Hydrographic survey teams and coast guards need to map the seabed and watch the water above and below the surface for days at a time, without putting a crew at sea. They need a hybrid uncrewed surface vessel that runs on fuel and on battery. It carries a multibeam sounder, panoramic cameras, radio links and changing mission payloads. It works in open coastal water, where it may be knocked down or rolled over, and it must stop on a deck button or a radio command. Routine checks of power and drive must be made from on deck with the sensors left standing.

The maker is a small-craft yard with joinery, composite, metalworking, machining, paint and electrical shops. Foundries, moulders, sheet cutters and marine equipment suppliers are within reach.

| Subject | Target or limit |
|---|---|
| Volume | 6 a year |
| Length overall | 6 m |
| Mass with fuel and payload | 1,400 kg |
| Payload | 200 kg |
| Electric system | 48 V, 8 kW propulsion |
| Speed | 4 to 6 knots cruise, 8 knots peak |
| Endurance | 3 days at cruise; 3 h at 4 knots on battery alone |
| Draught | 1.6 m at most |
| Cameras above water | 1.7 m at least |
| Stability | rights itself from any heel |
| Transport | 20 ft container: door 2,340 mm wide, 2,280 mm high, 5,860 mm long inside; removable gear off |
| Lifting | one crane hook, hatches shut, proof at twice the weight with full fuel and payload |
| Towing at the bow | 20 kN ahead (ISO 15084), 10 kN abeam |
| Charging | from the quay's isolated 48 V, 50 A charger, within 6 h |

# The design

**What three days and a capsize ask for**

I estimate 64 N·m at 1,370 rpm for 8 knots, which is 9.2 kW at the shaft. Taking power as the cube of speed, 4 knots needs 1.15 kW and 6 knots 3.9 kW, plus about 0.3 kW for electronics. Three days at 6 knots therefore take (3.9 + 0.3) × 72 = 300 kWh.

The other hard cases are a knockdown to 90°, a lift at twice the full weight, and a tow.

**Choosing the layout**

| Question | Chosen | Alternative | Why it loses |
|---|---|---|---|
| Drive | Generator, battery and motor in series | Engine clutched to the shaft | Running on battery needs the electric motor anyway, and at 4 knots the engine would give an eighth of its power |
| Generator | 7 kW recuperated micro-turbine on air bearings | Piston diesel | An ordinary oil sump fails upside down, and pistons shake the sounder; the turbine pays in fuel |
| Ballast | Bulb on a fin | The same 205 kg on the hull floor | The centre of gravity rises 205 × 0.86 / 1,400 = 0.13 m, and the estimated metacentric height falls from 0.18 to 0.05 m |
| Hull | Flat sheet wrapped over frames | Infused shell | It needs a 6 m plug and moulds for six hulls a year |
| Turbine air | Through the mast | Vents in the topsides | They go under at about 45° of heel |

**A hull that unrolls**

Every skin panel is developable. The 8 mm sides follow one 9.4 m radius, which strains their faces by 4 / 9,400 = 0.04%. The bottom is 20 mm thick, because it carries the keel bolts. Its tightest bend, 2.5 m, strains it by 0.4%.

Four bulkheads make five bays. Ring frames and notched stringers hold the panels to shape. Chines and knuckles are filleted and taped inside and out. No sole goes in before the seams under it are taped.

**Righting**

Two cast-iron cheeks and a steel plate make a bulb of about 205 kg. It hangs under a fin of 400 mm chord and 25 mm thickness. With the boat on her side, the fin's top carries 205 × 9.81 × 0.80 plus its own 0.12 kN·m, or 1.73 kN·m. Over a section modulus of 32,500 mm³ that is 53 MPa, under a sixth of S355's yield of 345. Rolling repeats part of it at the weld there, whose fatigue still has to be worked out. Eight M16 bolts hold the flange to backing plates inside.

**Propeller and rudder**

| Axis | Needs | Has |
|---|---|---|
| Propeller | 64 N·m at 8 knots | 55 N·m rated, 70 peak, direct drive |
| Rudder | 1,600 N at 25 mm behind the stock = 40 N·m ahead; 120 allowed for going astern | 1,500 N × 124 mm = 186 N·m at the worse end, less 14 in the bushes |

The propeller is 330 mm across. A double-row angular contact bearing takes its thrust both ways. The bearing's housing is piloted in a bell housing, which is centred on the motor.

The rudder's 30 mm stock sees 1,600 × 191 / 2,651 = 115 MPa at the lower bush. The ram uses 183 of its 200 mm stroke for 35° each way. Its screw locks itself, so it needs no brake.

**A mast that breathes**

The air mouth lies 660 mm above the mast's foot and the exhaust 860 mm, so the hot one is higher. Sprung flaps shut both ducts when the turbine stops or the boat heels too far. The exhaust pipe runs at 280 °C and grows about 4 mm, so it slides in a packed gland at its foot.

Mast, ducts and hatch lift off together. Two tapered pins guide them back before the ducts meet.

**Lifting and towing**

Twice the weight with full tank and payload is 2 × 1,585 × 9.81 = 31 kN. The after ring's largest share is 22.4 kN upward, within its 2.5 t rating as long as the sling's legs stand within 24° of upright (22.4 / cos 24° = 24.5 kN). Each ring screws into a stainless bar, held to a bulkhead by four M12.

The bow eye is 20 mm stainless plate, welded into a plate under the deck. A 10 kN pull abeam bends its foot with 10,000 × 46 / 3,900 = 118 MPa.

**How the pieces are made**

At six boats a year I use cut sheet wherever I can.

| Family | Material | Process | What it asks of the shape |
|---|---|---|---|
| Skin, frames, decks, hatches | Phenolic laminate | Routed; bottom bent over a form, bilges and sides over the frames | Single curvature |
| Mast | Aluminium 5052 | Cut, two bends a half, welded | Six flat facets |
| Tank | Aluminium 5052 | Cut, folded, welded | A trough with ends and lid |
| Head base, column and shelf, trays, machinery shelf | Aluminium 6061 | Cut or sawn, tapped | Flat plates, square tube |
| Fin and flange | Steel S355 | Cut, edges milled, welded | Flat faces |
| Ballast cheeks | Cast iron | Sand cast | Flat face on the parting |
| Shaft, stock | Stainless 316 | Turned, milled | Ground bar |
| Nose cap | Foam | Moulded | Cavity and core |

Turbine, motor, batteries, ram, propeller, pumps, sounder and most electronics are bought.

**Power to starboard, signals to port**

Three 3.5 kWh batteries feed a fused switch and the power box. At 8 kW the motor draws at least 8,000 / 48 = 167 A, through 70 mm² cable. Leads pass the bulkheads in glands.

The stop button, radio receiver, heat detector, extinguisher switch and watchdog lie in series. Any one of them drops both contactors, the ram and the fuel. The bilge pumps stay live. Battery gas has its own hose overboard.

**Building and servicing her**

1. Set frames on the bottom, then add stringers, tubes and skin, and tape.
2. Bolt on keel, cooler, sounder and nose.
3. Line up the shaft and motor, then fit the steering.
4. Lower in tank, turbine, batteries and boxes.
5. Bond and tape the decks; lower the mast on its hatch.

The service hatch ahead of the mast reaches the coolant filler, strainer and duct clamps. The junction block's fuses and a clear port over the shaft seal lie under the after hatch, and the main fuses behind the power box's screwed lid under the payload hatch. The tank lifts out through its own hatch, and its soles then unscrew to show the ends of the keel bolts.

**Verdicts**

| Target | Verdict |
|---|---|
| 6 m length | Met within 5 mm: 6,005 mm |
| 1,400 kg loaded | Missed with 200 kg and a full tank: about 1,585 kg. At 1,400 kg a full tank leaves some 15 kg of payload, an empty one 140. There is no cheap cure: 185 kg would have to come out of the solid laminate, with foam-cored panels still to be worked out. Will the buyer take her at 1,585 kg, or pay for those? |
| 200 kg payload | Room on the rails, at the mass above; upside down it pulls each of their six M6 screws with 200 × 9.81 / 6 = 327 N, and the hold of thread and sole isn't worked out yet; the lifting gear is still to be proof-loaded |
| 48 V, 8 kW | Met: 55 N·m at 1,400 rpm |
| Cruise and 8 knots | To be tested; 8 knots needs more than rated torque, so only in spells, and the estimate leaves just 6 N·m under the peak. It must be worked out at 1,585 kg; above 70 N·m she needs a stronger motor |
| 3 days | To be tested: 147 litres hold about 1,460 kWh, so 6 knots needs 21% overall efficiency, which is a lot for so small a turbine. Its fuel burn must be measured on the bench; if it falls short, she needs a taller tank, which adds mass |
| 3 h on battery | To be tested; 10.5 / 1.45 = 7 h estimated |
| Draught 1.6 m | To be confirmed afloat; 1.39 m estimated at 1,400 kg, 35 mm more at 1,585 |
| Cameras at 1.7 m | Met even on the deeper draught: 3,395 − 1,420 = 1,975 mm |
| Self-righting | To be tested; estimated righting arm 0.36 m at 90°. The arms from there to 180° must be worked out at 1,585 kg too, and hatches and flaps proved tight upside down |
| Container | Met without nose and mast: 5,615 mm long, about 1,300 wide, 2,193 high. Only 87 mm is left for a cradle; the keel unbolts for a higher one |
| Lifting | To be proof-loaded |
| Towing | To be proof-loaded; about 150 MPa estimated at the eye's worst place |
| Charging in 6 h | Met: 10.5 / 2.4 = 4.4 h |
| Deck checks | Met, through three hatches |
| Stop by button and radio | Met in the circuit, by the series loop; to be proved before launch |
| 6 a year | Not shown yet: she needs no hull mould, but the shop hours for a boat every two months must be added up |

The model below still has the solid laminate and the 147-litre tank. Neither its hull sheets nor its tank can be released for cutting until the turbine has run on the bench and the buyer has answered on the mass, in that order: a taller tank would add to the 1,585 kg.

design.py (build123d, millimetres) builds the pieces and their assembly, and ends with product, the parts list, where each made piece names the folder of its shop programs. Its other words: bodies: what moves as one, the first standing still; joins: how the copies of a body hold; joints: a tree, each at 0 in the pose drawn; stops: copies that meet at the end of a range; loops: pins that close a linkage; cables: drawn only; order: each copy with the way it comes from, and how far; show: about six seconds of the product at work; carries: the load of its use; yearly: how many are made in a year; spec: the ratings, loads, sizes and flows of such a product; drives: what moves each axis; tools: tool points with their payload; balances: it walks, flies, swims or balances. Part 1 of 6:

FILE: design.py
"""Hybrid uncrewed surface vessel, 6 m. x runs forward from the transom, y to port, z up from the keel."""

import math
from functools import cache

from build123d import *


def sin(degrees):
    return math.sin(math.radians(degrees))


def cos(degrees):
    return math.cos(math.radians(degrees))


def tan(degrees):
    return math.tan(math.radians(degrees))


UP = (Align.CENTER, Align.CENTER, Align.MIN)
DOWN = (Align.CENTER, Align.CENTER, Align.MAX)
FLIP = Rot(180, 0, 0)
PORT, STARBOARD = 1, -1
HANDS = (STARBOARD, PORT)
UPWARD, DOWNWARD, FORWARD, AFT, TO_PORT, TO_STARBOARD = [0, 0, 1], [0, 0, -1], [1, 0, 0], [-1, 0, 0], [0, 1, 0], [0, -1, 0]

# ---------------------------------------------------------------- hull lines
LENGTH, HALF_BEAM = 6000, 650
KNUCKLE, DECK = 1500, 2155
SKIN, PLANK, PANEL, SOLE, HEAVY, BLOCK, SLAB = 8, 20, 12, 15, 15, 20, 25  # laminate thicknesses
BOND = 0.1  # glue line
TAPE_T, TAPE_W, TAPE_WIDE, BEAD = 1.5, 30, 65, 8  # glass tape over the seams: thickness, each leg, the leg that goes round the stringers, fillet at the sheer
OUTER_LEG, FEATHER, COVE = 55, 12, 12  # the tape outside chines and knuckles: each leg from the seam, its faired edge, the fillet under it
SIDE = (9400, 2500, 2)  # radius in plan, widest at, lean inward
BILGE = (12400, 2600, -35)  # the same for the panel under the knuckle
AFT_KNEE, AFT_SLOPE = 1200, 15
FORE_KNEE, FORE_SLOPE = 4420, 11
STEM = 5610  # where the nose cap begins
BOTTOM = 960  # underside of the flat bottom
RUN = (1700, 13.5, 3000)  # corner, rise and radius of the bottom aft
FOREFOOT = (4530, 16, 2500)  # the same forward
UNDER_DECK, FLOOR = DECK - SKIN, BOTTOM + PLANK

MAIN_DECK_AT = Pos(0, 0, UNDER_DECK)
AFTER_DECK_AT = Pos(AFT_KNEE, 0, UNDER_DECK) * Rot(0, -AFT_SLOPE, 0)
FOREDECK_AT = Pos(FORE_KNEE, 0, UNDER_DECK) * Rot(0, FORE_SLOPE, 0)


def breadth(skin, x, z, inset=0):
    """Half breadth of a side or bilge panel."""
    radius, widest, lean = skin
    return HALF_BEAM + (math.sqrt((radius - inset) ** 2 - (x - widest) ** 2) - radius - sin(lean) * (z - KNUCKLE)) / cos(lean)


def deck_z(x):
    """Underside of the deck."""
    return UNDER_DECK - max(0, (AFT_KNEE - x) * tan(AFT_SLOPE), (x - FORE_KNEE) * tan(FORE_SLOPE))


def floor_z(x):
    """Inside of the bottom."""
    (corner, rise, radius), way = (RUN, -1) if x < LENGTH / 2 else (FOREFOOT, 1)
    past = way * (x - corner) + radius * tan(rise / 2)
    if past < radius * sin(rise):
        return FLOOR + radius - math.sqrt(radius**2 - max(past, 0) ** 2)
    return FLOOR + way * (x - corner) * tan(rise)


def on_side(x, z):
    """A place on the outside of the port side, z pointing outboard."""
    radius, widest, lean = SIDE
    along = (x - widest) / radius
    across = math.sqrt(1 - along**2)
    return Plane((x, breadth(SIDE, x, z), z), z_dir=(along, across * cos(lean), across * sin(lean))).location


def facing_fore(x, y=0, z=0):
    return Plane((x, y, z), x_dir=(0, 1, 0), z_dir=(1, 0, 0)).location


def facing_aft(x, y=0, z=0):
    return Plane((x, y, z), x_dir=(0, -1, 0), z_dir=(-1, 0, 0)).location


def facing_starboard(x=0, y=0, z=0):
    return Plane((x, y, z), x_dir=(1, 0, 0), z_dir=(0, -1, 0)).location


def corners(x, y):
    return [(i * x / 2, j * y / 2) for i in (-1, 1) for j in (-1, 1)]


def circle_of(d, count, start=0):
    return [(d / 2 * cos(start + 360 * k / count), d / 2 * sin(start + 360 * k / count)) for k in range(count)]


def spots(places, points, z=0):
    """The points of a hole pattern, on each of the places."""
    return [place * Pos(x, y, z) for place in (places if isinstance(places, list) else [places]) for x, y in points]


# ---------------------------------------------------------------- structure
TRANSOM_X, STEM_X = 3, STEM - 6 - HEAVY
BULKHEAD_X = (AFT_KNEE, 2510, 3460, FORE_KNEE - PANEL)
STEERING_FRAME_X, HALF_FRAME_X, TANK_FRAME_X, PAYLOAD_FRAME_X, BOW_FRAME_X = 800, 1850, 2985, 3935, 5100
FRAME_DEPTH, LIMBER_D, MOUSE_HOLE_D = 70, 30, 90  # a mouse hole lets the tape pass the end of a girder
WALLS = [(TRANSOM_X, HEAVY), *[(x, PANEL) for x in BULKHEAD_X], (STEM_X, HEAVY)]  # after face and thickness
RING_X = (STEERING_FRAME_X, TANK_FRAME_X, PAYLOAD_FRAME_X, BOW_FRAME_X)
STATIONS = sorted(WALLS + [(x, PANEL) for x in (*RING_X, HALF_FRAME_X)])
TAB, TAB_Y, TAB_HOLE = (13, 5), 60, (18, 12)  # two tabs under each frame stand in blind holes of the bottom: width and length; diameter and depth
TAB_AT = [Pos(x + PANEL / 2, hand * TAB_Y, floor_z(x + PANEL / 2)) for x in BULKHEAD_X + RING_X for hand in HANDS]
STRINGER_Z, STRINGER_W, HALVING = (1530, 1780), 50, 8  # stringers and frames are notched into each other
BEARER_Y, BEARER_TOP = 170, 1400
BEARER_WINDOWS, BEARER_WINDOW_Z, BEARER_WINDOW_D = (1960, 2100, 2240, 2380), 1240, 100
BEARER_LIMBERS = (HALF_FRAME_X - TAPE_W - LIMBER_D / 2, BEARER_WINDOWS[2])  # one drains the wing abaft the half frame, one leads to the bilge pick-up
GIRDER_Y, SOLE_Z, PAYLOAD_SOLE_Z = 150, 1100, 1200
GIRDER_L = TANK_FRAME_X - BULKHEAD_X[1] - PANEL
SHELF_Z = STRINGER_Z[0] + SKIN + BOND + HEAVY  # top of the steering shelf
GIRDER_AT = [facing_starboard(x + PANEL + GIRDER_L / 2, hand * GIRDER_Y + PANEL / 2, FLOOR + BOND)
             for x in (BULKHEAD_X[1], TANK_FRAME_X, BULKHEAD_X[2]) for hand in HANDS]
BEARER_AT = [facing_starboard(0, hand * BEARER_Y + BLOCK / 2) for hand in HANDS]
FRAME_GAP = 960  # between the half frames, under the mast hatch
TANK_SOLE_AT = [Pos(TANK_FRAME_X + PANEL / 2, 0, SOLE_Z - SOLE) * Rot(0, 0, turn) for turn in (0, 180)]
TANK_SOLE = [(PANEL / 2 + BOND, 300), (340, 300), (340, 160), (385, 160)]  # port half; it lifts out to show the keel's fastenings
SOLE_SCREW_AT = [at * facing_starboard(x, SOLE_Z - FLOOR - BOND, PANEL / 2) * FLIP for at in GIRDER_AT for x in (-60, 60)]
SOLE_END_GAP = 3  # the soles go in after the taping, and pass the tape on the frames
HALF_FRAME_AT = [facing_fore(HALF_FRAME_X), facing_aft(HALF_FRAME_X + PANEL)]
STRINGER_AT = [[Pos(0, 0, z), Pos(0, 0, z + SKIN) * FLIP] for z in STRINGER_Z]
# Two lifting lugs lie flat on the tank bay's bulkheads, ahead of the mast and either side of the centre of gravity, and end flush with the deck
LUG, LUG_L, LUG_THREAD = 40, 275, (20, 38)  # square bar; its socket's thread and depth
LUG_HOLES = [(0, -115 - 45 * k) for k in range(4)]  # down from the deck
LUG_AT = [facing_fore(BULKHEAD_X[1] + PANEL, 0, DECK), facing_aft(BULKHEAD_X[2], 0, DECK)]
DOUBLER, DOUBLER_DROP = (170, 200, HEAVY), 183  # spreads a lug's load over its bulkhead
DOUBLER_AT = [at * Pos(0, -DOUBLER_DROP, -PANEL - BOND - HEAVY) for at in LUG_AT]
WASHER_12 = (13, 24, 0, 2.5)  # ISO 7089
LUG_BOLT_AT, LUG_WASHER_AT = spots(LUG_AT, LUG_HOLES, LUG), [at * FLIP for at in spots(LUG_AT, LUG_HOLES, -PANEL - BOND - HEAVY)]
RING_AT = [Pos((at * Pos(0, 0, LUG / 2)).position) for at in LUG_AT]
RING_BASE, RING_BAR, RING_PIVOT, RING_REACH = (42, 40, 30), 16, 16, 62  # a lifting ring lies folded to port
# Two racks on the half frames carry the long runs past the turbine, and hold a pump each under the service hatch; heights from the runs
RACK, RACK_UNIT = [(205, -30), (605, -30), (605, 175), (385, 175), (385, 300), (205, 300)], (295, 200)
KEELSON_TOP, LEDGE = 1300, (370, 50, HEAVY)
LEDGE_AT = [facing_fore(x, 0, PAYLOAD_SOLE_Z - SOLE - BOND - LEDGE[1] / 2) for x in (PAYLOAD_FRAME_X + PANEL + BOND, BULKHEAD_X[3] - BOND - HEAVY)]
RAIL = (420, 40, 12)
RAIL_AT = [Pos((PAYLOAD_FRAME_X + PANEL + BULKHEAD_X[3]) / 2, hand * 190, PAYLOAD_SOLE_Z) for hand in HANDS]
RAIL_HOLES = [(-190, 0), (0, 0), (190, 0)]
RAIL_SCREW_AT = spots(RAIL_AT, RAIL_HOLES, RAIL[2])

# ---------------------------------------------------------------- hatches and deck fittings
# deck, from, to, half width aft, half width forward, panel, coaming, screw, screws along a side, screws between them
MAST_HATCH = (MAIN_DECK_AT, 1280, 2490, 490, 545, 12, 14, 6, 5, 3)
PAYLOAD_HATCH = (MAIN_DECK_AT, 3500, 4400, 440, 335, 8, 14, 5, 4, 2)
FORE_HATCH = (FOREDECK_AT, 40, 610, 300, 150, 6, 12, 4, 4, 2)
AFTER_HATCH = (AFTER_DECK_AT, -1100, -60, 230, 400, 6, 12, 4, 6, 3)
# A flush hatch has its coaming under the deck, and its gasket on a ledge under the coaming
FLUSH_COAMING, FLUSH_LAP, FLUSH_GAP, LEDGE_T = 14, 25, 1, 8
SUNK = Pos(0, 0, -2 * BOND - FLUSH_COAMING - LEDGE_T)
TANK_HATCH = (MAIN_DECK_AT * SUNK, 2591, 3391, 310, 310, SKIN, FLUSH_COAMING, 5, 6, 3)  # the tank lifts straight out through it
BOW_HATCH = (FOREDECK_AT * SUNK, 740, 968, 150, 120, SKIN, FLUSH_COAMING, 5, 3, 1)  # a hand hole, to reach the nose's screws
# A panel seats hard on its coaming; the gasket lies inboard of the screws and is squeezed by 5, or 26 to 29%
HATCH_CORNER, COAMING_SET_IN, SCREW_SET_IN, GASKET_SET_IN, OPENING_SET_IN = 20, 5, 19, 33, 50
GASKET = {14: 19, 12: 17}  # its free thickness, by the coaming's


def hatch_corners(hatch, set_in):
    _, x0, x1, half0, half1 = hatch[:5]
    slope = (half1 - half0) / (x1 - x0)
    port = [(x, half0 + slope * (x - x0) - set_in * math.hypot(1, slope)) for x in (x0 + set_in, x1 - set_in)]
    return [(x, -y) for x, y in port] + port[::-1]


def hatch_holes(hatch):
    along, between = hatch[8:]
    points = hatch_corners(hatch, SCREW_SET_IN)
    return [(a[0] + (b[0] - a[0]) * k / n, a[1] + (b[1] - a[1]) * k / n)
            for a, b, n in zip(points, points[1:] + points[:1], (along - 1, between + 1) * 2) for k in range(n)]


def coaming_at(hatch):
    return hatch[0] * Pos(0, 0, SKIN + BOND)


def hatch_at(hatch):
    return coaming_at(hatch) * Pos(0, 0, hatch[6])


def hatch_screws_at(hatch):
    return spots(hatch_at(hatch), hatch_holes(hatch), hatch[5])


MAST_HATCH_AT = hatch_at(MAST_HATCH)
SERVICE_HATCH = (MAST_HATCH_AT * SUNK, 1830, 2410, 400, 400, MAST_HATCH[5], FLUSH_COAMING, 6, 4, 4)  # to reach pumps, filters and the ducts' clamps with the mast in place
GUIDE_PIN, GUIDE_PLATE = (20, 75, 40, 6), (70, 130, HEAVY)  # diameter, straight length, taper, tip; they centre the mast hatch before its ducts meet
GUIDE_PIN_AT = [MAST_HATCH_AT * Pos(1570, hand * 415, 0) for hand in HANDS]
GUIDE_PLATE_AT = [Pos(at.position.X, at.position.Y, UNDER_DECK - BOND - HEAVY) * Rot(0, 0, 90 - hand * 90) for at, hand in zip(GUIDE_PIN_AT, HANDS)]

CLEAT_AT = [Pos(x, hand * y, DECK) * Rot(0, 0, hand * turn) for x, y, turn in ((1390, 522, 5), (2920, 557, 0)) for hand in HANDS]
CLEAT_L, CLEAT_H, CLEAT_HOLES, CLEAT_PLATE = 150, 38, [(-24, 0), (24, 0)], (110, 30, 5)
CLEAT_SCREW_AT, CLEAT_PLATE_AT = spots(CLEAT_AT, CLEAT_HOLES, CLEAT_H - 2), [at * Pos(0, 0, -SKIN - CLEAT_PLATE[2]) for at in CLEAT_AT]
CLEAT_NUT_AT = [at * FLIP for at in spots(CLEAT_PLATE_AT, CLEAT_HOLES)]
DOG_X, DOG_L, DOG_W, DOG_LIP, DOG_TOP, DOG_PLAY = 4340, 80, 24, 14, 6, 0.2
DOG_H, DOG_PIVOT = BOND + PAYLOAD_HATCH[6] + PAYLOAD_HATCH[5], (DOG_L - DOG_W) / 2  # up to the lip; from the middle to its screw
DOG_TURN = math.degrees(math.atan2(PAYLOAD_HATCH[3] - PAYLOAD_HATCH[4], PAYLOAD_HATCH[2] - PAYLOAD_HATCH[1]))  # along the hatch's edge
DOG_Y = PAYLOAD_HATCH[4] + (PAYLOAD_HATCH[2] - DOG_X) * tan(DOG_TURN) + (DOG_W / 2 + DOG_PLAY) / cos(DOG_TURN)
DOG_AT = [Pos(DOG_X, hand * DOG_Y, DECK) * Rot(0, 0, 90 - hand * (90 + DOG_TURN)) * Pos(-DOG_PIVOT, 0) for hand in HANDS]
DOG_SCREW_AT = spots(DOG_AT, [(0, 0)], DOG_H + DOG_TOP)
DECK_PAD_AT = [at * Pos(0, 0, -SKIN - BOND - SLAB) for at in DOG_AT]
EYE_W, EYE_T, EYE_HOLE, EYE_Z, EYE_EDGE = 62, 20, 32, 22, 6  # bow eye: width, plate, hole, its height over the deck, radius of its edges
EYE_X = 1095
EYE_AT = FOREDECK_AT * Pos(EYE_X, 0, SKIN)
# Its foot passes the deck and a plate that fills the bow from side to side, and is welded to that plate, which is bonded and bolted
EYE_PLATE, EYE_PLATE_T, EYE_WELD, EYE_BEVEL = [(-95, 132), (63, 82)], 10, 8, 4  # port half; the fillet under it, and the weld's bevel on top
EYE_FOOT, EYE_HOLES = SKIN + EYE_PLATE_T + EYE_WELD + 2, [(x, hand * y) for x, y in ((-75, 104), (-15, 85), (43, 66)) for hand in HANDS]
EYE_PLATE_AT = EYE_AT * Pos(0, 0, -SKIN - EYE_PLATE_T)
NOSE_SCREW_AT = [at * FLIP for at in spots(facing_fore(STEM_X, 0, 1665), corners(70, 330))]
NOSE_AT = Pos(STEM + 0.5, 0, 0)
# from the root: distance, half width at the knuckle, bottom, knuckle, top, corner radius
NOSE_ROWS = [(0, 123, 1264, 1400, 1924, 12), (90, 108, 1289, 1415, 1906, 26), (180, 92, 1315, 1435, 1888, 30), (260, 76, 1340, 1455, 1872, 30),
             (320, 60, 1366, 1480, 1856, 26), (360, 42, 1400, 1510, 1830, 19), (381, 24, 1445, 1545, 1796, 11), (LENGTH - STEM - 0.5, 8, 1500, 1580, 1755, 3)]
NOSE_HOLLOW = [(0, 92, 1320, 1415, 1892, 14), (290, 30, 1405, 1485, 1825, 10)]

# ---------------------------------------------------------------- mast and head
MAST_X, MAST_TOP, MAST_WALL, MAST_CORNER, MAST_PLATE = 1570, 3210, 3, 12, 8
MAST_FOOT = (167, 138, 172, -192, 162)  # front, half width there, half width at the crease, back, half width there
MAST_HEAD = (113, 115, 138, -213, 127)
MAST_BASE = MAST_HATCH_AT * Pos(MAST_X, 0, MAST_HATCH[5])  # top of its hatch
MAST_SEAM = 0.1  # root gap of its welds
MAST_AT = MAST_BASE * Pos(0, 0, MAST_PLATE + MAST_SEAM)
MAST_H = MAST_TOP - MAST_PLATE - MAST_SEAM - MAST_AT.position.Z
MAST_CAP_AT, MAST_SOCKETS = Pos(MAST_X, 0, MAST_TOP - MAST_PLATE), [(40, -110), (40, 110)]  # M10, plugged; eye bolts in them lift mast and hatch
FLANGE_W, MAST_OPENING = 38, (-165, 130, 250)  # the opening's back, front and width
MAST_HOLES = [(186, -100), (186, 100), (-211, -115), (-211, 115), (-150, -184), (-150, 184), (50, -182), (50, 182)]
MAST_SCREW_AT = spots(MAST_BASE, MAST_HOLES, MAST_PLATE)
MAST_RING_AT = MAST_BASE * Pos(0, 0, -MAST_HATCH[5] - SLAB)
BEAM = (900, 70)  # across the mast hatch, between the mast's foot and the service hatch
BEAM_AT = facing_aft(SERVICE_HATCH[1] - FLUSH_LAP - 2, 0, MAST_HATCH_AT.position.Z - BOND - BEAM[1])
PIPE_D, PIPE_WALL, PIPE_R, PIPE_X, PIPE_Y, PIPE_TAIL = 60, 3, 120, 10, 60, 55  # turbine air and exhaust
EXHAUST_H, INTAKE_H, DUCT_PLATE_T, LAGGING = 860, 660, 4, 12  # mouths above the mast's foot, the hot one higher
DUCT_PLATE_AT = MAST_RING_AT * Pos(0, 0, -DUCT_PLATE_T)
DUCT_HOLES = [(x, y) for x in (-130, -15, 100) for y in (-145, 145)]
DUCT_SCREW_AT = [at * FLIP for at in spots(DUCT_PLATE_AT, DUCT_HOLES)]
PIPE_FOOT = DUCT_PLATE_AT.position.Z - PIPE_TAIL - MAST_AT.position.Z
PIPE_AT = [MAST_AT * Pos(PIPE_X, hand * PIPE_Y, 0) for hand in HANDS]
VALVE_AT = [at * Pos(0, 0, PIPE_FOOT) for at in PIPE_AT]
HARNESS_X, PIPE_BUSH_D, PIPE_BUSH_SEAT, VALVE_D, VALVE_L, SPIGOT_L = 85, 90, 1.2, 90, 110, 25  # a valve's spigot stands so deep in its socket
DRAIN_PORT, DRAIN_L = facing_fore(VALVE_D / 2 + 10, 0, -20), 110  # just over a valve's flap
DRAIN_AT = [at * DRAIN_PORT for at in VALVE_AT]


def mast_row(z):
    return [a + (b - a) * z / MAST_H for a, b in zip(MAST_FOOT, MAST_HEAD)]


PIPE_BUSH_AT = [MAST_AT * facing_aft(mast_row(z)[3], hand * PIPE_Y, z) for hand, z in zip(HANDS, (EXHAUST_H, INTAKE_H))]
PIPE_GLAND_AT = DUCT_PLATE_AT * Pos(PIPE_X, -PIPE_Y, DUCT_PLATE_T + BOND - PIPE_BUSH_SEAT)  # the exhaust pipe slides in it as it grows
PIPE_GLAND_BORE, PACKING = PIPE_D + 1, 8
STOP_BUTTON_AT = MAST_BASE * Pos(-180, 310, 0)
KEY_SWITCH_AT, KEY_SWITCH_L, SWITCH_HOLE = Pos(3600, 500, DECK), 35, 22.5  # works the battery switch from outside
SHORE_AT, SHORE_THREAD, SHORE_L = Pos(3720, 468, DECK), 40, 50  # takes the plug of a 48 V charger on the quay
BUTTON_NUT_AT = [at * Pos(0, 0, -wall) * FLIP for at, wall in ((STOP_BUTTON_AT, MAST_HATCH[5]), (KEY_SWITCH_AT, SKIN))]

HEAD_X = 1520
HEAD_AT = Pos(HEAD_X, 0, MAST_TOP)
HEAD_PLATE, COLUMN, COLUMN_WALL, COLUMN_R, COLUMN_H, PILLAR_H, PILLAR_AF = 8, 150, 5, 7, 327, 55, 19
HEAD_SHELF_Z = HEAD_PLATE + COLUMN_H
PILLAR_Z = HEAD_SHELF_Z + HEAD_PLATE
SPREADER_Z = PILLAR_Z + PILLAR_H
SPREADER_TOP = SPREADER_Z + HEAVY
TIE_HOLES, TIE_L = corners(124, 124), 380
SPREADER = [(92, 80), (-820, 655), (-850, 620), (-240, 0)]  # port half
HEAD_SHELF = [(85, 120), (-70, 120), (-180, 195), (-205, 170), (-150, 60)]
HEAD_BASE = [(325, 32), (110, 90), (-110, 90), (-325, 32)]
CAMERA_Z, CAMERA_D, CAMERA_HOLES = 185, 130, [(0, 57), (-54, -20), (54, -20)]
CAMERA_AT = [HEAD_AT * Rot(0, 0, turn) * facing_fore(COLUMN / 2, 0, CAMERA_Z) for turn in (-90, 0, 90)]
CAMERA_SCREW_AT = spots(CAMERA_AT, CAMERA_HOLES, 5)
RADIO, RADIO_HOLES, RADIO_PORTS = (90, 240, 68), corners(112, 200), (120, CAMERA_Z, 290)
RADIO_AT = HEAD_AT * facing_aft(-COLUMN / 2, 0, 205)
RADIO_SCREW_AT = spots(RADIO_AT, RADIO_HOLES, 3)
GNSS_X, PEDESTAL_H, GNSS_LEAD = 280, 54, (16, 22)  # its lead's y and z on the base
GNSS_GLAND_AT = [HEAD_AT * facing(way * COLUMN / 2, way * GNSS_LEAD[0], GNSS_LEAD[1]) for way, facing in ((-1, facing_aft), (1, facing_fore))]
PEDESTAL_AT = [HEAD_AT * Pos(way * GNSS_X, 0, HEAD_PLATE) for way in (-1, 1)]
LANTERN_AT, LANTERN_HOLES = HEAD_AT * Pos(10, 0, SPREADER_TOP), [(-32, 0), (32, 0)]
SIDE_LIGHT_AT, SIDE_LIGHT_HOLES = [HEAD_AT * Pos(20, hand * 100, PILLAR_Z) for hand in HANDS], [(-18, 0), (18, 0)]
DOME_AT, DOME_HOLES = HEAD_AT * Pos(-260, 180, SPREADER_TOP), circle_of(100, 3, 150)
WHIP_AT, STICK_AT, SHORT_WHIP_AT, PORT_AERIAL_AT = (HEAD_AT * Pos(x, y, SPREADER_TOP) for x, y in ((-468, -385), (-425, -355), (-182, -175), (-460, 360)))
WHIP_BASE_H, WHIP_THREAD = 14, (25.4, 25.4 / 14, 22)  # 1"-14 marine antenna mount
WHIP_BASE_D, WHIP_BORE, WHIP_NECKS, RELIEF, AERIAL_STUD = 36, 8, (6.6, 11.4), 4, 25
AERIAL_NUT_AT = [at * Pos(0, 0, -HEAVY) * FLIP for at in (WHIP_AT, STICK_AT, SHORT_WHIP_AT, PORT_AERIAL_AT)]
SPREADER_FIXING_AT = [at * FLIP for at in spots(LANTERN_AT, LANTERN_HOLES, -HEAVY) + spots(DOME_AT, DOME_HOLES, -HEAVY)]
SIDE_LIGHT, SIDE_LIGHT_FOOT = (60, 30, 40), 8
SIDE_LIGHT_SCREW_AT = spots(SIDE_LIGHT_AT, SIDE_LIGHT_HOLES, SIDE_LIGHT_FOOT)

# ---------------------------------------------------------------- keel
KEEL_X, FIN_CHORD, FIN_T, FIN_LAND, FIN_NOSE, FIN_TAIL = TANK_FRAME_X + PANEL / 2, 400, 25, 5, 50, 130  # lengths of the fin's nose and tail
BULB_NOSE, BULB_TAIL, BULB_R, BULB_END, CHEEK_T = 500, 900, 140, 36, 50
BULB_HOLES, BULB_SEAT = [(-420, 0), (-160, 0), (100, 0), (300, 0)], 25
KEEL_FLANGE, BACKING = (820, 180, 20), (320, 180, 20)
KEEL_FLANGE_AT = Pos(KEEL_X, 0, BOTTOM - KEEL_FLANGE[2])
FIN_AT = facing_starboard(KEEL_X, FIN_T / 2, BULB_R)
CHEEK_AT = [FIN_AT * Pos(0, 0, FIN_T), FIN_AT * FLIP]
BACKING_AT, BACKING_HOLES = [Pos(KEEL_X + way * 240, 0, FLOOR + BOND) for way in (-1, 1)], corners(260, 130)
KEEL_ANODE, KEEL_ANODE_AT, KEEL_ANODE_HOLES = (160, 50, 20), [KEEL_FLANGE_AT * Pos(0, hand * 62) * FLIP for hand in HANDS], [(-50, 0), (50, 0)]
ANODE_SCREW_AT = spots(KEEL_ANODE_AT, KEEL_ANODE_HOLES, KEEL_ANODE[2])
KEEL_BOLT_AT = [at * FLIP for at in spots(BACKING_AT, BACKING_HOLES, -BOND - PLANK - KEEL_FLANGE[2])]

# ---------------------------------------------------------------- driveline; lengths run up the shaft from the propeller
SHAFT_RAKE, PROPELLER_D, PROPELLER_PITCH = 8, 330, 305
SHAFT_AT = Pos(500, 0, 1040) * Rot(0, 90 - SHAFT_RAKE, 0)  # its x points down
SHAFT_D, JOURNAL_D, STUB_D = 25, 20, 18
SHAFT_LEAD = (0.4, 1.5)  # lead-in for the seal's rotor, at the thrust bearing's shoulder: depth and length
SHAFT_END, TAPER_FROM, TAPER_TO, TAPER, TAPER_PITCH, DRAW = -58, -30, 30, 1 / 10, 1.5, 2  # ISO 4566 for 25 mm: taper 1:10, 60 long, nut M16 x 1.5
KEY = (6, 6)  # DIN 6885 A
PROPELLER_KEY, HUB_KEY = (-2, 45), (901, 28)  # middle and length
TUBE_D, TUBE_BORE, TUBE_FROM, TUBE_TO = 50, 40, 80, 765
TUBE_INLET_U, TUBE_INLET_D = 195, 10  # lets water in ahead of the stern bearing
SEAL_CUFF, SEAL_L, SEAL_BARB_H = 36, 42, 62  # on the tube; from the tube to the carbon face; from the axis to the vent barb's tip
SEAL_BARB_AT = SHAFT_AT * facing_aft(-SEAL_BARB_H, 0, TUBE_TO + SEAL_L - 13)
BELL_U, BEARING_U, BEARING = 835, 850, (20, 47, 20.6)  # bearing 3204
HOUSING_D, HOUSING_PILOT, HOUSING_HOLES, COVER_T = 100, 62, circle_of(80, 4, 45), 6
COVER_U = BEARING_U + BEARING[2]
HUB_U, HUB_L, SPIDER_L, COUPLING_D = 885, 35, 20, 65
SHAFT_TOP = HUB_U + 33
MOTOR_U, MOTOR_L, MOTOR_D, MOTOR_SHAFT_D = 1000, 245, 190, 28
MOTOR_FLANGE_D, MOTOR_PILOT, MOTOR_HOLES = 250, 180, circle_of(215, 4, 45)  # IEC FF215
# A bell housing centres the thrust bearing on the motor's pilot. Both are set in line with the stern tube as one, in the frame's oversize holes
BELL_D, BELL_FLANGE, FRAME_BORE, FRAME_BOLT_HOLE = (130, 160), 15, 170, 16
MOTOR_FRAME_U, DRIVE_FRAME_TOP, EAR_H = MOTOR_U - BELL_FLANGE - BLOCK, 220, 50  # the frame's ears lie in slots of the bearers
SLOT = (1060, 220, 54)  # where the stern tube passes the bottom: middle, length, width
HOUSING_SCREW_AT = spots(SHAFT_AT, HOUSING_HOLES, COVER_U + COVER_T)
MOTOR_SCREW_AT, MOTOR_WASHER_AT = spots(SHAFT_AT, MOTOR_HOLES, MOTOR_U + 15), [at * FLIP for at in spots(SHAFT_AT, MOTOR_HOLES, MOTOR_FRAME_U)]
MOTOR_HUB_U = HUB_U + HUB_L + SPIDER_L
SET_SCREW_L, SET_SCREW_TURN = 12, 135
SET_SCREWS = [(SHAFT_D, 50, TUBE_TO + SEAL_L + 9), (STUB_D, COUPLING_D, HUB_U + HUB_L / 2), (MOTOR_SHAFT_D, COUPLING_D, MOTOR_HUB_U + HUB_L / 2)]  # seal rotor and both hubs: bore, outside, place
SET_SCREW_AT = [SHAFT_AT * Rot(0, 0, SET_SCREW_TURN) * facing_fore(bore / 2 + SET_SCREW_L, 0, u) for bore, _, u in SET_SCREWS]


def on_run(x):
    """A place on the inside of the straight run of the bottom."""
    return Pos(x, 0, floor_z(x)) * Rot(0, RUN[1], 0)


# ---------------------------------------------------------------- steering
STOCK_X, STOCK_D, STOCK_FROM, STOCK_TO, STOCK_FLAT = 240, 30, 990, 1625, 11
RUDDER_TOP, RUDDER_SPAN, RUDDER_PINS, RUDDER_PIN = 1286, 400, (1030, 1220), (10, 90)
RUDDER_ROOT, RUDDER_TIP = (70, 270, 23), (55, 205, 18)  # ahead of the stock, chord, half thickness
RUDDER_NOSE, RUDDER_TAIL = 3, 1.5  # lands at the edges of each half
RUDDER_AT, RUDDER_RANGE = Pos(STOCK_X, 0, 0), 35
BUSH = (STOCK_D + 0.25, 40, 35, 50, 5)  # bore with room to close in the press and to swell, seat, length, flange, its thickness
SEAL_W, RUDDER_TUBE_BORE, RUDDER_HOLE = 7, 36, 60  # lip seal 30 x 40 x 7
RUDDER_TUBE_FROM, RUDDER_TUBE_TO = RUDDER_TOP + 1 + BUSH[4], 1556
COLLAR_Z, COLLAR_D, COLLAR_H, COLLAR_PLAY, MAGNET = RUDDER_TUBE_TO + BUSH[4] + 0.1, 50, 18, 0.05, (6, 3)
TILLER_Z, TILLER_T, TILLER_R, TILLER_W, TILLER_HUB, CAP_T, CLAMP_X = 1580, 25, 160, 36, 76, 20, 26
RAM_L, RAM_STROKE, RAM_EYE_H = 500, 200, 24
PIN_D, PIN_L, PIN_THREAD, PIN_THREAD_L, PIN_HEAD = 16, 25, 12, 18, (24, 11)  # ISO 7379 shoulder screws in the ram's eyes
RAM_Z = TILLER_Z + TILLER_T + 0.5 + RAM_EYE_H / 2
RAM_AT = Pos(STOCK_X, TILLER_R, RAM_Z)
POST_AT, POST_H, POST_HOLES = Pos(STOCK_X + RAM_L, TILLER_R, SHELF_Z), TILLER_Z + TILLER_T - SHELF_Z, circle_of(62, 4, 45)
POST_THREAD, STOP_R, STOP_D, STOP_H, STOP_HELM = 26, 100, 30, 45, 41  # the ram's stroke ends before 40 degrees, short of the stops
STOP_TURN = STOP_HELM + math.degrees(math.asin((TILLER_W + STOP_D) / 2 / STOP_R))
STOP_AT = [Pos(STOCK_X + way * STOP_R * sin(STOP_TURN), STOP_R * cos(STOP_TURN), SHELF_Z) for way in (-1, 1)]
BRACKET_T, BRACKET_Y, BRACKET_H = 4, -70, 80  # encoder bracket: sheet, upright from the stock, height
BRACKET_STRIP = ([(BRACKET_Y - 50, BRACKET_T / 2), (BRACKET_Y, BRACKET_T / 2), (BRACKET_Y, BRACKET_H - BRACKET_T / 2), (28, BRACKET_H - BRACKET_T / 2)], BRACKET_T, 4, 60)
BRACKET_AT, BRACKET_HOLES, ENCODER_HOLES = Pos(STOCK_X, 0, SHELF_Z), [(-17, -103), (17, -103)], [(-20, 0), (20, 0)]
ENCODER_AT = BRACKET_AT * Pos(0, 0, BRACKET_H)

# ---------------------------------------------------------------- machinery
MOUNT_H, TURBINE_HOLES = 35, corners(520, 2 * BEARER_Y)
TURBINE_AT = Pos(2130, 0, BEARER_TOP + MOUNT_H)
SPOOL_Y, SPOOL_Z, TURBINE_INLET, TURBINE_OUTLET = 100, 190, -320, (-280, -PIPE_Y, 270)
RISER_AT = TURBINE_AT * Pos(*TURBINE_OUTLET)  # the exhaust, from the turbine to under its valve
RISER_RUN, RISER_H = RISER_AT.position.X - MAST_X - PIPE_X, 180
BELLOWS_AT = RISER_AT * Pos(-RISER_RUN, 0, RISER_H)
MOUNT_AT = spots(TURBINE_AT, TURBINE_HOLES, -MOUNT_H)
MACHINE_SHELF, MACHINE_SHELF_HOLES = (370, 420, 8), [(x, y) for x in (-165, 165) for y in (-BEARER_Y, BEARER_Y)]
MACHINE_SHELF_AT = Pos(1540, 0, BEARER_TOP)
MACHINE_SHELF_SCREW_AT = spots(MACHINE_SHELF_AT, MACHINE_SHELF_HOLES, MACHINE_SHELF[2])
FOOT = 6  # mounting flange of the bought units
CONTROLLER, CONTROLLER_HOLES = (280, 170, 90), corners(240, 188)
CONTROLLER_AT = MACHINE_SHELF_AT * Pos(0, -100, MACHINE_SHELF[2])
TRAP_AT, TRAP_HOLES, TRAP_H = Pos(MAST_X + PIPE_X, SPOOL_Y, BEARER_TOP + MACHINE_SHELF[2]), corners(150, 90), 340
TRAP_INLET, TRAP_OUTLET = Pos(0, PIPE_Y - SPOOL_Y, TRAP_H + 40), facing_aft(-105, 0, 220)
BOOT_AT = TRAP_AT * TRAP_INLET
JUNCTION, JUNCTION_HOLES, JUNCTION_AT = (480, 120, 70), corners(500, 80), facing_fore(BULKHEAD_X[0] + PANEL, 0, 1830)
FUSE_WELL = (240, 70, PANEL + 25)  # the junction block's fuses look aft through the bulkhead, under the after hatch
SIGHT_AT, SIGHT_D, SIGHT_RIM, SIGHT_HOLES = facing_aft(BULKHEAD_X[0], 0, 1335), 200, 260, circle_of(240, 6)  # a clear hand hole to the shaft seal, under the after hatch too
RECTIFIER, RECTIFIER_HOLES, RECTIFIER_AT = (260, 280, 120), corners(220, 300), facing_aft(BULKHEAD_X[1], -380, 1840)
FUEL_UNIT_HOLES, FUEL_UNIT_AT = corners(200, 180), facing_aft(BULKHEAD_X[1], 390, 1810)
EXTINGUISHER_HOLES, EXTINGUISHER_AT, NOZZLE = corners(200, 120), facing_aft(BULKHEAD_X[1], 60, 1770), (-178, 0, 54)
DETECTOR, DETECTOR_HOLES, DETECTOR_AT = (60, 60, 70), [(-42, 0), (42, 0)], EXTINGUISHER_AT * Pos(NOZZLE[0], 230)
RECEIVER, RECEIVER_HOLES, RECEIVER_AT = (100, 80, 55), corners(70, 104), facing_fore(BULKHEAD_X[0] + PANEL, 330, 2020)  # the radio stop, high under the laminate deck
COOLER, COOLER_AT, COOLER_STEMS = (360, 110, 28), Pos(BEARER_WINDOWS[2], 215, BOTTOM), [(-140, 0), (140, 0)]
COOLER_BOSS = (36, 4)  # it stands off the bottom, clear of the chine's tape
SOUNDER, SOUNDER_AT, SOUNDER_HOLES, SOUNDER_STEM = (210, 200), Pos(4065, 0, BOTTOM), corners(176, 166), (-45, 40)
SOUNDER_PAD_AT = SOUNDER_AT * Pos(0, 0, PLANK + BOND)
SOUNDER_SCREW_AT = [at * FLIP for at in spots(SOUNDER_AT, SOUNDER_HOLES, -12)]
PROCESSOR, PROCESSOR_HOLES, PROCESSOR_AT = (300, 200, 90), corners(260, 220), facing_fore(BULKHEAD_X[3] + PANEL, 190, 1650)
RESERVE, RESERVE_HOLES, RESERVE_AT = (180, 170, 100), corners(150, 190), facing_fore(BULKHEAD_X[3] + PANEL, 40, 1920)  # it lifts out through the fore hatch
CHARGER, CHARGER_HOLES, CHARGER_AT = (160, 110, 80), corners(130, 130), facing_fore(BULKHEAD_X[3] + PANEL, -220, 1920)
PUMP_HOLES, PUMP_H, PUMP_OUTLET = [(-44, 0), (44, 0)], 110, 46
# a pump to each bay abaft the forepeak; the machinery bay's hangs on the port rack, and draws from beside the port bearer's limber hole
PUMP_PAD_AT = [on_run(1110) * Pos(0, 130, BOND), Pos(2600, 205, FLOOR + BOND)]
PICKUP_REACH, PICKUP_HOLES, PICKUP_TAIL, PICKUP_PAD = 60, [(20, -12), (20, 12)], 60, (70, 50)  # from its foot to its mouth
PICKUP_AT = Pos(BEARER_WINDOWS[2] + PICKUP_REACH, 210, FLOOR + BOND + SOLE)
SUCTION_TAIL, DELIVERY_TAIL = facing_starboard(0, -135, 55), Pos(44, 0, 60) * Rot(-90, 0, 0)  # tips of the diaphragm pump's tails
PUMP_AT = [at * Pos(0, 0, SOLE) for at in PUMP_PAD_AT] + [SOUNDER_PAD_AT * Pos(30, -45, BLOCK)]
PAYLOAD_NOTCH = (3975, 4125, 212)  # in the payload sole, where hose and leads come up beside the port rail: from, to, y
# four bilge outlets, the exhaust's drain, the tank's vent and the shaft seal's vent
OUTLET_AT = [on_side(x, z) for x, z in ((1000, 1920), (2640, 1950), (4100, 1950), (1925, 1950), (1700, 1920), (3150, 1980), (1480, 1900))]
OUTLET_D, OUTLET_TAIL, PUMP_TAIL, VENT_TAIL, FILLER_TAIL = 24, 55, 74, 35, 75
# The batteries' gas goes overboard by a hose of its own. Each bay has a breather, so that no hatch is sucked in or blown out; the machinery bay needs its own while the flaps are shut
GAS_OUTLET_AT, BREATHER_D = on_side(3840, 1950), 32
BREATHER_AT = [on_side(x, z) for x, z in ((600, 1890), (2250, 2050), (2730, 2050), (4300, 2050), (4700, 1980))]
BILGE_HOSE, VENT_HOSE, SEAL_HOSE, FILL_HOSE, GAS_HOSE = (19, 26), (16, 23), (10, 16), (38, 48), (25, 33)  # bore and outside
CUFF_L, FILL_CUFF = 25, 40  # length on the tail; the fill hose has two clamps at each end, to ISO 10088

TANK, TANK_T, TANK_R, PAD_T, PAD_FITTED = (680, 510, 450), 3, 4, 6, 4  # 147 litres
TANK_AT = Pos(KEEL_X, 0, SOLE_Z + PAD_FITTED)
TANK_STRIP = ([(hand * (TANK[1] - TANK_T) / 2, z) for hand, z in ((-1, TANK[2]), (-1, TANK_T / 2), (1, TANK_T / 2), (1, TANK[2]))], TANK_T, TANK_R, TANK[0])
TANK_LID_AT = TANK_AT * Pos(0, 0, TANK[2])
TANK_END_AT = [TANK_AT * facing_fore(x - TANK_T / 2) for x in (-TANK[0] / 2 + 10, TANK[0] / 2 - 10)]
NECK, NECK_D, NECK_H, DIP = (-230, 170), FILL_HOSE[0], 60, 445
BOSS_POINTS, BOSS_D, BOSS_PILOT, BOSS_H = [(-290, 60), (60, 0), (200, 190)], 46, 36, 15  # pick-up, sender, vent
BOSS_AT = spots(TANK_LID_AT, BOSS_POINTS, TANK_T)
STRAP_X, STRAP_W, STRAP_T, STRAP_FOOT = (-130, 130), 50, 3, 35
LINER = (STRAP_W + 10, TANK[2] - 10, 3)  # solid rubber, bonded to the tank all over, so that no strap touches it and no water stands on it
LINER_AT = [TANK_AT * Rot(0, 0, turn) * facing_starboard(x, -TANK[1] / 2 - BOND, TANK[2] - LINER[1] / 2) for turn in (0, 180) for x in STRAP_X]
STRAP_H, STRAP_Y = TANK[2] + TANK_T + 2 * PAD_FITTED, TANK[1] / 2 + LINER[2] + 2 * BOND
STRAP_HALF = [(STRAP_Y + STRAP_T / 2 + y, z + STRAP_T / 2) for y, z in ((0, STRAP_H), (0, 0), (STRAP_FOOT, 0))]
STRAP_STRIP = ([(-y, z) for y, z in STRAP_HALF[::-1]] + STRAP_HALF, STRAP_T, 3, STRAP_W)
STRAP_AT, STRAP_HOLES = [Pos(KEEL_X + x, 0, SOLE_Z) for x in STRAP_X], [(0, hand * (STRAP_Y + 20)) for hand in HANDS]
CHOCK, CHOCK_GAP, CHOCK_X = (36, 170, BLOCK), 1.5, 250  # one at each end of the tank and two at each side keep it from sliding
CHOCK_END, CHOCK_SIDE = ((size + CHOCK[0]) / 2 + CHOCK_GAP for size in TANK[:2])
CHOCK_AT = [sole * Pos(0, 0, SOLE + BOND) * at for sole in TANK_SOLE_AT for at in (Pos(CHOCK_END, 0), *[Pos(CHOCK_X, hand * CHOCK_SIDE) * Rot(0, 0, 90) for hand in HANDS])]
FILLER_AT, FILLER_HOLES = Pos(KEEL_X + NECK[0], 430, DECK), circle_of(66, 3)

# ---------------------------------------------------------------- electrics
BATTERY, BATTERY_HOLES, POLE_X, POLE_H = (400, 160, 330), corners(426, 110), (-62, 38), 15  # minus pole, plus pole
BATTERY_PITCH, HANDLE = 165, (175, 110, 35)  # a lifting handle at each end: from the middle, width, height
BATTERY_AT = [Pos(3702, k * BATTERY_PITCH, SOLE_Z) for k in (-1, 0, 1)]
GAS_TEE = (115, 50, 35)  # over each battery's burst valve: from the middle, each tail's reach, height
GAS_TAILS = [Pos(GAS_TEE[0], 0, BATTERY[2] + GAS_TEE[2]) * Rot(0, 0, turn) * facing_starboard(0, -GAS_TEE[1]) for turn in (0, 180)]
BUSBAR, BUSBAR_HOLES = (30, 400, 4), [(0, k * BATTERY_PITCH) for k in (-1, 0, 1)]
BUSBAR_AT = [BATTERY_AT[1] * Pos(x, 0, BATTERY[2] + POLE_H) for x in POLE_X]
# minus is taken off the first battery and plus off the last, so that all three share the current
CABLE_LUG_AT, PALM_T, BARREL = [at * Rot(0, 0, turn) * Pos(0, BATTERY_PITCH, BUSBAR[2]) for at, turn in zip(BUSBAR_AT, (180, 0))], 4, (17, 48, 9)  # diameter, end, height
BUSBAR_SCREW_AT, TERMINAL_SCREW_AT = spots(BUSBAR_AT, BUSBAR_HOLES, BUSBAR[2])[1:-1], spots(CABLE_LUG_AT, [(0, 0)], PALM_T)
ISOLATOR, ISOLATOR_HOLES, ISOLATOR_AT = (90, 110, 105), corners(110, 80), facing_fore(BULKHEAD_X[2] + PANEL, 0, 1810)
BOX, BOX_WALL, LID_T, BOX_HOLES, LID_HOLES = (420, 320, 130), 4, 14, corners(390, 344), corners(396, 296)
POWER_BOX_AT, CONTROL_BOX_AT = (facing_fore(BULKHEAD_X[2] + PANEL, hand * 300, 1870) for hand in HANDS)
FAN, FAN_CUT, FAN_HOLES, FAN_POINTS = (120, 120, 5), 92, corners(106, 106), [(-115, 65), (115, -65)]  # a filter fan and its outlet in each lid
FAN_AT, BOX_VENT_AT = (spots([POWER_BOX_AT, CONTROL_BOX_AT], [at], BOX[2] + LID_T) for at in FAN_POINTS)
TRAY, TRAY_Z, TRAY_HOLES = (370, 290, 6), 14, corners(350, 250)
TRAY_TOP, WIRE_Z, UPPER_Z = TRAY_Z + TRAY[2], 52, 95
# glands along each box's bottom: place, thread, and the level of those in a second row
POWER_WAYS = {"motor plus": (-160, 25), "charge plus": (-120, 25), "battery plus": (-80, 25), "motor minus": (-40, 25), "charge minus": (0, 25), "battery minus": (40, 25),
              "service": (80, 25), "reserve": (120, 25), "link": (160, 25), "shore": (-55, 25, UPPER_Z), "sounder": (140, 16, UPPER_Z)}
CONTROL_WAYS = {"link": (-160, 25), "pump": (-120, 16), "machinery": (-80, 25), "batteries": (-40, 16), "sender": (0, 16), "mast": (80, 25), "sounder": (120, 16)}
PAYLOAD_WAY = {"payload": (160, 25)}  # takes a socket
# on the trays: middle, size, and the two holes' distance along the box's height
CONTACTOR, TURBINE_CONTACTOR = (((x, -65), (44, 70, 60), 86) for x in (-163, -116))
MAIN_FUSES, SHORE_RELAY, MINUS_BAR = ((-124, 60), (110, 90, 50), 106), ((-45, 60), (40, 70, 85), 86), ((2, -75), (100, 40, 45), 56)
CONVERTER_24, CONVERTER_12, BLADE_FUSES = ((35, 70), (110, 100, 55), 116), ((135, 70), (70, 100, 55), 116), ((120, -70), (100, 70, 45), 86)
COMPUTER, AUTOPILOT, SWITCH = ((0, 72), (300, 110, 65), 126), ((-2, -65), (96, 70, 45), 86), ((115, -65), (110, 70, 45), 86)
BOARD, BOARD_HOLES, BOARD_POST = (120, 80, 1.6), [(x, y) for x in (-55, 17, 55) for y in (-35, 35)], 25
BOARD_UNIT = ((-120, -65), BOARD, None)

BOARD_AT = CONTROL_BOX_AT * Pos(*BOARD_UNIT[0], TRAY_TOP + BOARD_POST)
RUN_Z, STEERING_Z, PAST_TANK = 1590, 1700, 272  # where the runs pass the bulkheads, and the tank
TWIN_6, THREE_6, FOUR_6, SEVEN_2, SHORE_10 = 12, 13, 14, 12, 16  # outside of the cables with 2, 3 and 4 cores of 6 mm2, 7 of 2.5 mm2, and 2 of 10 mm2 with a pilot pair
FUEL_WAY, TANK_PUMP_WAY = (440, 1640), (230, 1480)
FORE_WAYS = {"reserve": (25, -260, RUN_Z), "supply": (16, -290, 1470), "head": (16, 250, 1430), "network": (16, 300, 1470), "key": (16, 345, 1420)}  # thread, y, z
# keyed sockets and hose tails, in their unit's coordinates: place, way out, diameter of the lead
SOCKET_L, SOCKET_WALL, OVER, UNDER = 12, 4, [0, 1, 0], [0, -1, 0]
JUNCTION_SOCKETS = {name: ((x, way[1] * JUNCTION[1] / 2, JUNCTION[2] / 2), way, d) for name, x, way, d in (
    ("service", -220, UNDER, THREE_6), ("controller", -100, UNDER, 6), ("encoder", -60, UNDER, 6), ("ram", 60, UNDER, 8), ("after pump", 100, UNDER, 6), ("middle pump", 140, UNDER, 6),
    ("tank pump", 180, UNDER, 6), ("machinery", 220, UNDER, 10), ("rectifier", -200, OVER, 6), ("coolant", -150, OVER, 6), ("exhaust", -PIPE_Y, OVER, 6), ("intake", PIPE_Y, OVER, 6),
    ("fuel", 130, OVER, 6), ("fire", 165, OVER, 6), ("stop", 200, OVER, 6))}
CONTROLLER_SOCKETS = {**{name: ((x, y, CONTROLLER[2]), UPWARD, d) for name, x, y, d in (("motor plus", -40, -50, 14), ("motor minus", 40, -50, 14), ("signals", -100, 0, 6))},
                      **{name: ((CONTROLLER[0] / 2, y, z), FORWARD, d) for name, y, z, d in (("U", -15, 52, 12), ("V", 15, 52, 12), ("W", 45, 52, 12), ("resolver", 70, 67, 6), ("out", -45, 27, 16))},
                      "in": ((-CONTROLLER[0] / 2, 0, 52), AFT, 16)}
MOTOR_SOCKETS = {name: ((x, y, MOTOR_U + MOTOR_L), UPWARD, d)
                 for name, x, y, d in (("U", -40, -60, 12), ("V", -40, -30, 12), ("W", -40, 0, 12), ("resolver", -40, 30, 6), ("in", 30, -50, 16), ("out", 30, 50, 16))}
RECTIFIER_SOCKETS = {"charge plus": ((40, -RECTIFIER[1] / 2, 80), UNDER, 12), "charge minus": ((-80, -RECTIFIER[1] / 2, 80), UNDER, 12),
                     **{phase: ((-RECTIFIER[0] / 2, y, 60), AFT, 12) for phase, y in zip("UVW", (30, 60, 90))}, "signals": ((0, RECTIFIER[1] / 2, 60), OVER, 6),
                     "igniter": ((-RECTIFIER[0] / 2, 0, 60), AFT, 8), "heat": ((-RECTIFIER[0] / 2, -60, 60), AFT, 6), "fuel": ((-60, RECTIFIER[1] / 2, 80), OVER, 6),
                     **{name: ((x, -100, RECTIFIER[2]), UPWARD, 16) for name, x in (("in", 10), ("out", -100))}}
TURBINE_SOCKETS = {**{phase: ((x, SPOOL_Y, SPOOL_Z + 95), UPWARD, 12) for phase, x in zip("UVW", (-144, -170, -196))},
                   "igniter": ((110, SPOOL_Y, SPOOL_Z + 115), UPWARD, 8), "heat": ((240, -150, 345), FORWARD, 6)}  # on the combustor, and where the gas enters the recuperator
PROCESSOR_SOCKETS = {name: ((x, -PROCESSOR[1] / 2, 50), UNDER, d) for name, x, d in (("network", 110, 8), ("head", 60, 10), ("supply", -100, 8))}
ISOLATOR_SOCKETS = {name: ((x, -ISOLATOR[1] / 2, 85), UNDER, 14) for name, x in (("in", 25), ("out", -25))}
ISOLATOR_SOCKETS |= {name: ((x, ISOLATOR[1] / 2, 85), OVER, 5) for name, x in (("key", 28), ("shore", -28))}
HARNESS_SOCKETS = {"plug": ((0, 0, 15), UPWARD, 14)}
RESERVE_SOCKETS = {"lead": ((-RESERVE[0] / 2, 0, 50), AFT, TWIN_6)}
CHARGER_SOCKETS = {"battery": ((CHARGER[0] / 2, 0, 50), FORWARD, TWIN_6), "bus": ((-40, -CHARGER[1] / 2, 50), UNDER, FOUR_6), "key": ((40, -CHARGER[1] / 2, 50), UNDER, 5)}
BATTERY_SOCKETS = {name: ((-130, y, BATTERY[2]), UPWARD, 6) for name, y in (("in", 45), ("out", -45))}
COOLANT_SOCKETS = {"supply": ((-38, 100, 20), OVER, 6), "out": ((25, -100, 50), UNDER, 16), "in": ((-25, -100, 50), UNDER, 16)}
FUEL_SOCKETS = {"supply": ((-50, 80, 50), OVER, 6), "control": ((40, 80, 80), OVER, 6), "in": ((-50, -110, 70), UNDER, 10), "out": ((55, -110, 52), UNDER, 10)}
DIAPHRAGM_SOCKETS = {name: ((x, -100, 30), UNDER, 6) for name, x in (("lead", -38), ("level", 38))}
PICKUP_SOCKETS = {"level": ((-12, 0, 50), UPWARD, 6)}
EXTINGUISHER_SOCKETS = {"switch": ((NOZZLE[0], 40, NOZZLE[2]), OVER, 6)}
DETECTOR_SOCKETS = {name: ((0, way[1] * DETECTOR[1] / 2, NOZZLE[2]), way, 6) for name, way in (("switch", UNDER), ("loop", OVER))}
RECEIVER_SOCKETS = {"loop": ((-RECEIVER[0] / 2, 0, JUNCTION[2] / 2), AFT, 6), "button": ((STOP_BUTTON_AT.position.Y - RECEIVER_AT.position.Y, 0, RECEIVER[2]), UPWARD, 6)}
RAM_SOCKETS, ENCODER_SOCKETS, PUMP_SOCKETS = ({"lead": (at, UPWARD, d)} for at, d in (((455, 0, 97), 8), ((0, 0, 24), 6), ((0, 0, PUMP_H), 6)))
GLANDS = {12: (7, 15, 18), 16: (10.5, 19, 25), 25: (17, 29, 30)}  # thread M x 1.5: bore, across flats, height
# through each bulkhead: thread, y, z
POWER_Y, CONTROL_Y = ({name: box.position.Y + x for name, (x, *_) in ways.items()} for box, ways in ((POWER_BOX_AT, POWER_WAYS), (CONTROL_BOX_AT, CONTROL_WAYS)))
MAIN_RUNS = [(25, POWER_Y[name], RUN_Z) for name in ("motor plus", "charge plus", "motor minus", "charge minus", "service")]
MAIN_RUNS += [(25, CONTROL_Y["mast"], RUN_Z), (16, CONTROL_Y["machinery"], RUN_Z)]
BULKHEAD_WAYS = [[(16, JUNCTION_SOCKETS[name][0][0], STEERING_Z) for name in ("encoder", "ram", "after pump")], MAIN_RUNS + [(16, *FUEL_WAY), (16, *TANK_PUMP_WAY)],
                 MAIN_RUNS + [(16, CONTROL_Y["sender"], RUN_Z)], list(FORE_WAYS.values())]
BULKHEAD_GLAND_AT = {size: [facing_aft(x, y, z) for x, ways in zip(BULKHEAD_X, BULKHEAD_WAYS) for m, y, z in ways if m == size] for size in GLANDS}


def entry(x, size, z=WIRE_Z):
    """A threaded hole in a box's bottom, z pointing out."""
    return facing_starboard(x, -BOX[1] / 2, z)


BOX_GLAND_AT = {size: [box * entry(*way) for box, ways in ((POWER_BOX_AT, POWER_WAYS), (CONTROL_BOX_AT, CONTROL_WAYS)) for way in ways.values() if way[1] == size]
                for size in GLANDS}
HARNESS_SOCKET_AT = DUCT_PLATE_AT * Pos(HARNESS_X, 0, 0) * FLIP
PAYLOAD_SOCKET_AT = CONTROL_BOX_AT * entry(*PAYLOAD_WAY["payload"])
RACK_AT = [facing_aft(HALF_FRAME_X - BOND, 0, RUN_Z), facing_fore(HALF_FRAME_X - BOND - PANEL, 0, RUN_Z)]
RACK_UNIT_HOLES, (COOLANT_AT, DIAPHRAGM_AT) = corners(140, 160), (facing_fore(HALF_FRAME_X - BOND, hand * RACK_UNIT[0], RUN_Z + RACK_UNIT[1]) for hand in HANDS)
POWER_UNITS, CONTROL_UNITS = (CONTACTOR, TURBINE_CONTACTOR, SHORE_RELAY, MAIN_FUSES, MINUS_BAR, CONVERTER_24, CONVERTER_12, BLADE_FUSES), (COMPUTER, AUTOPILOT, SWITCH)


def unit_holes(unit):
    (x, y), _, span = unit
    return [(x, y - span / 2), (x, y + span / 2)]


def unit_at(box, unit):
    return box * Pos(*unit[0], TRAY_TOP)


UNIT_SCREW_AT = [at for box, units in ((POWER_BOX_AT, POWER_UNITS), (CONTROL_BOX_AT, CONTROL_UNITS)) for unit in units for at in spots(box, unit_holes(unit), TRAY_TOP + FOOT)]
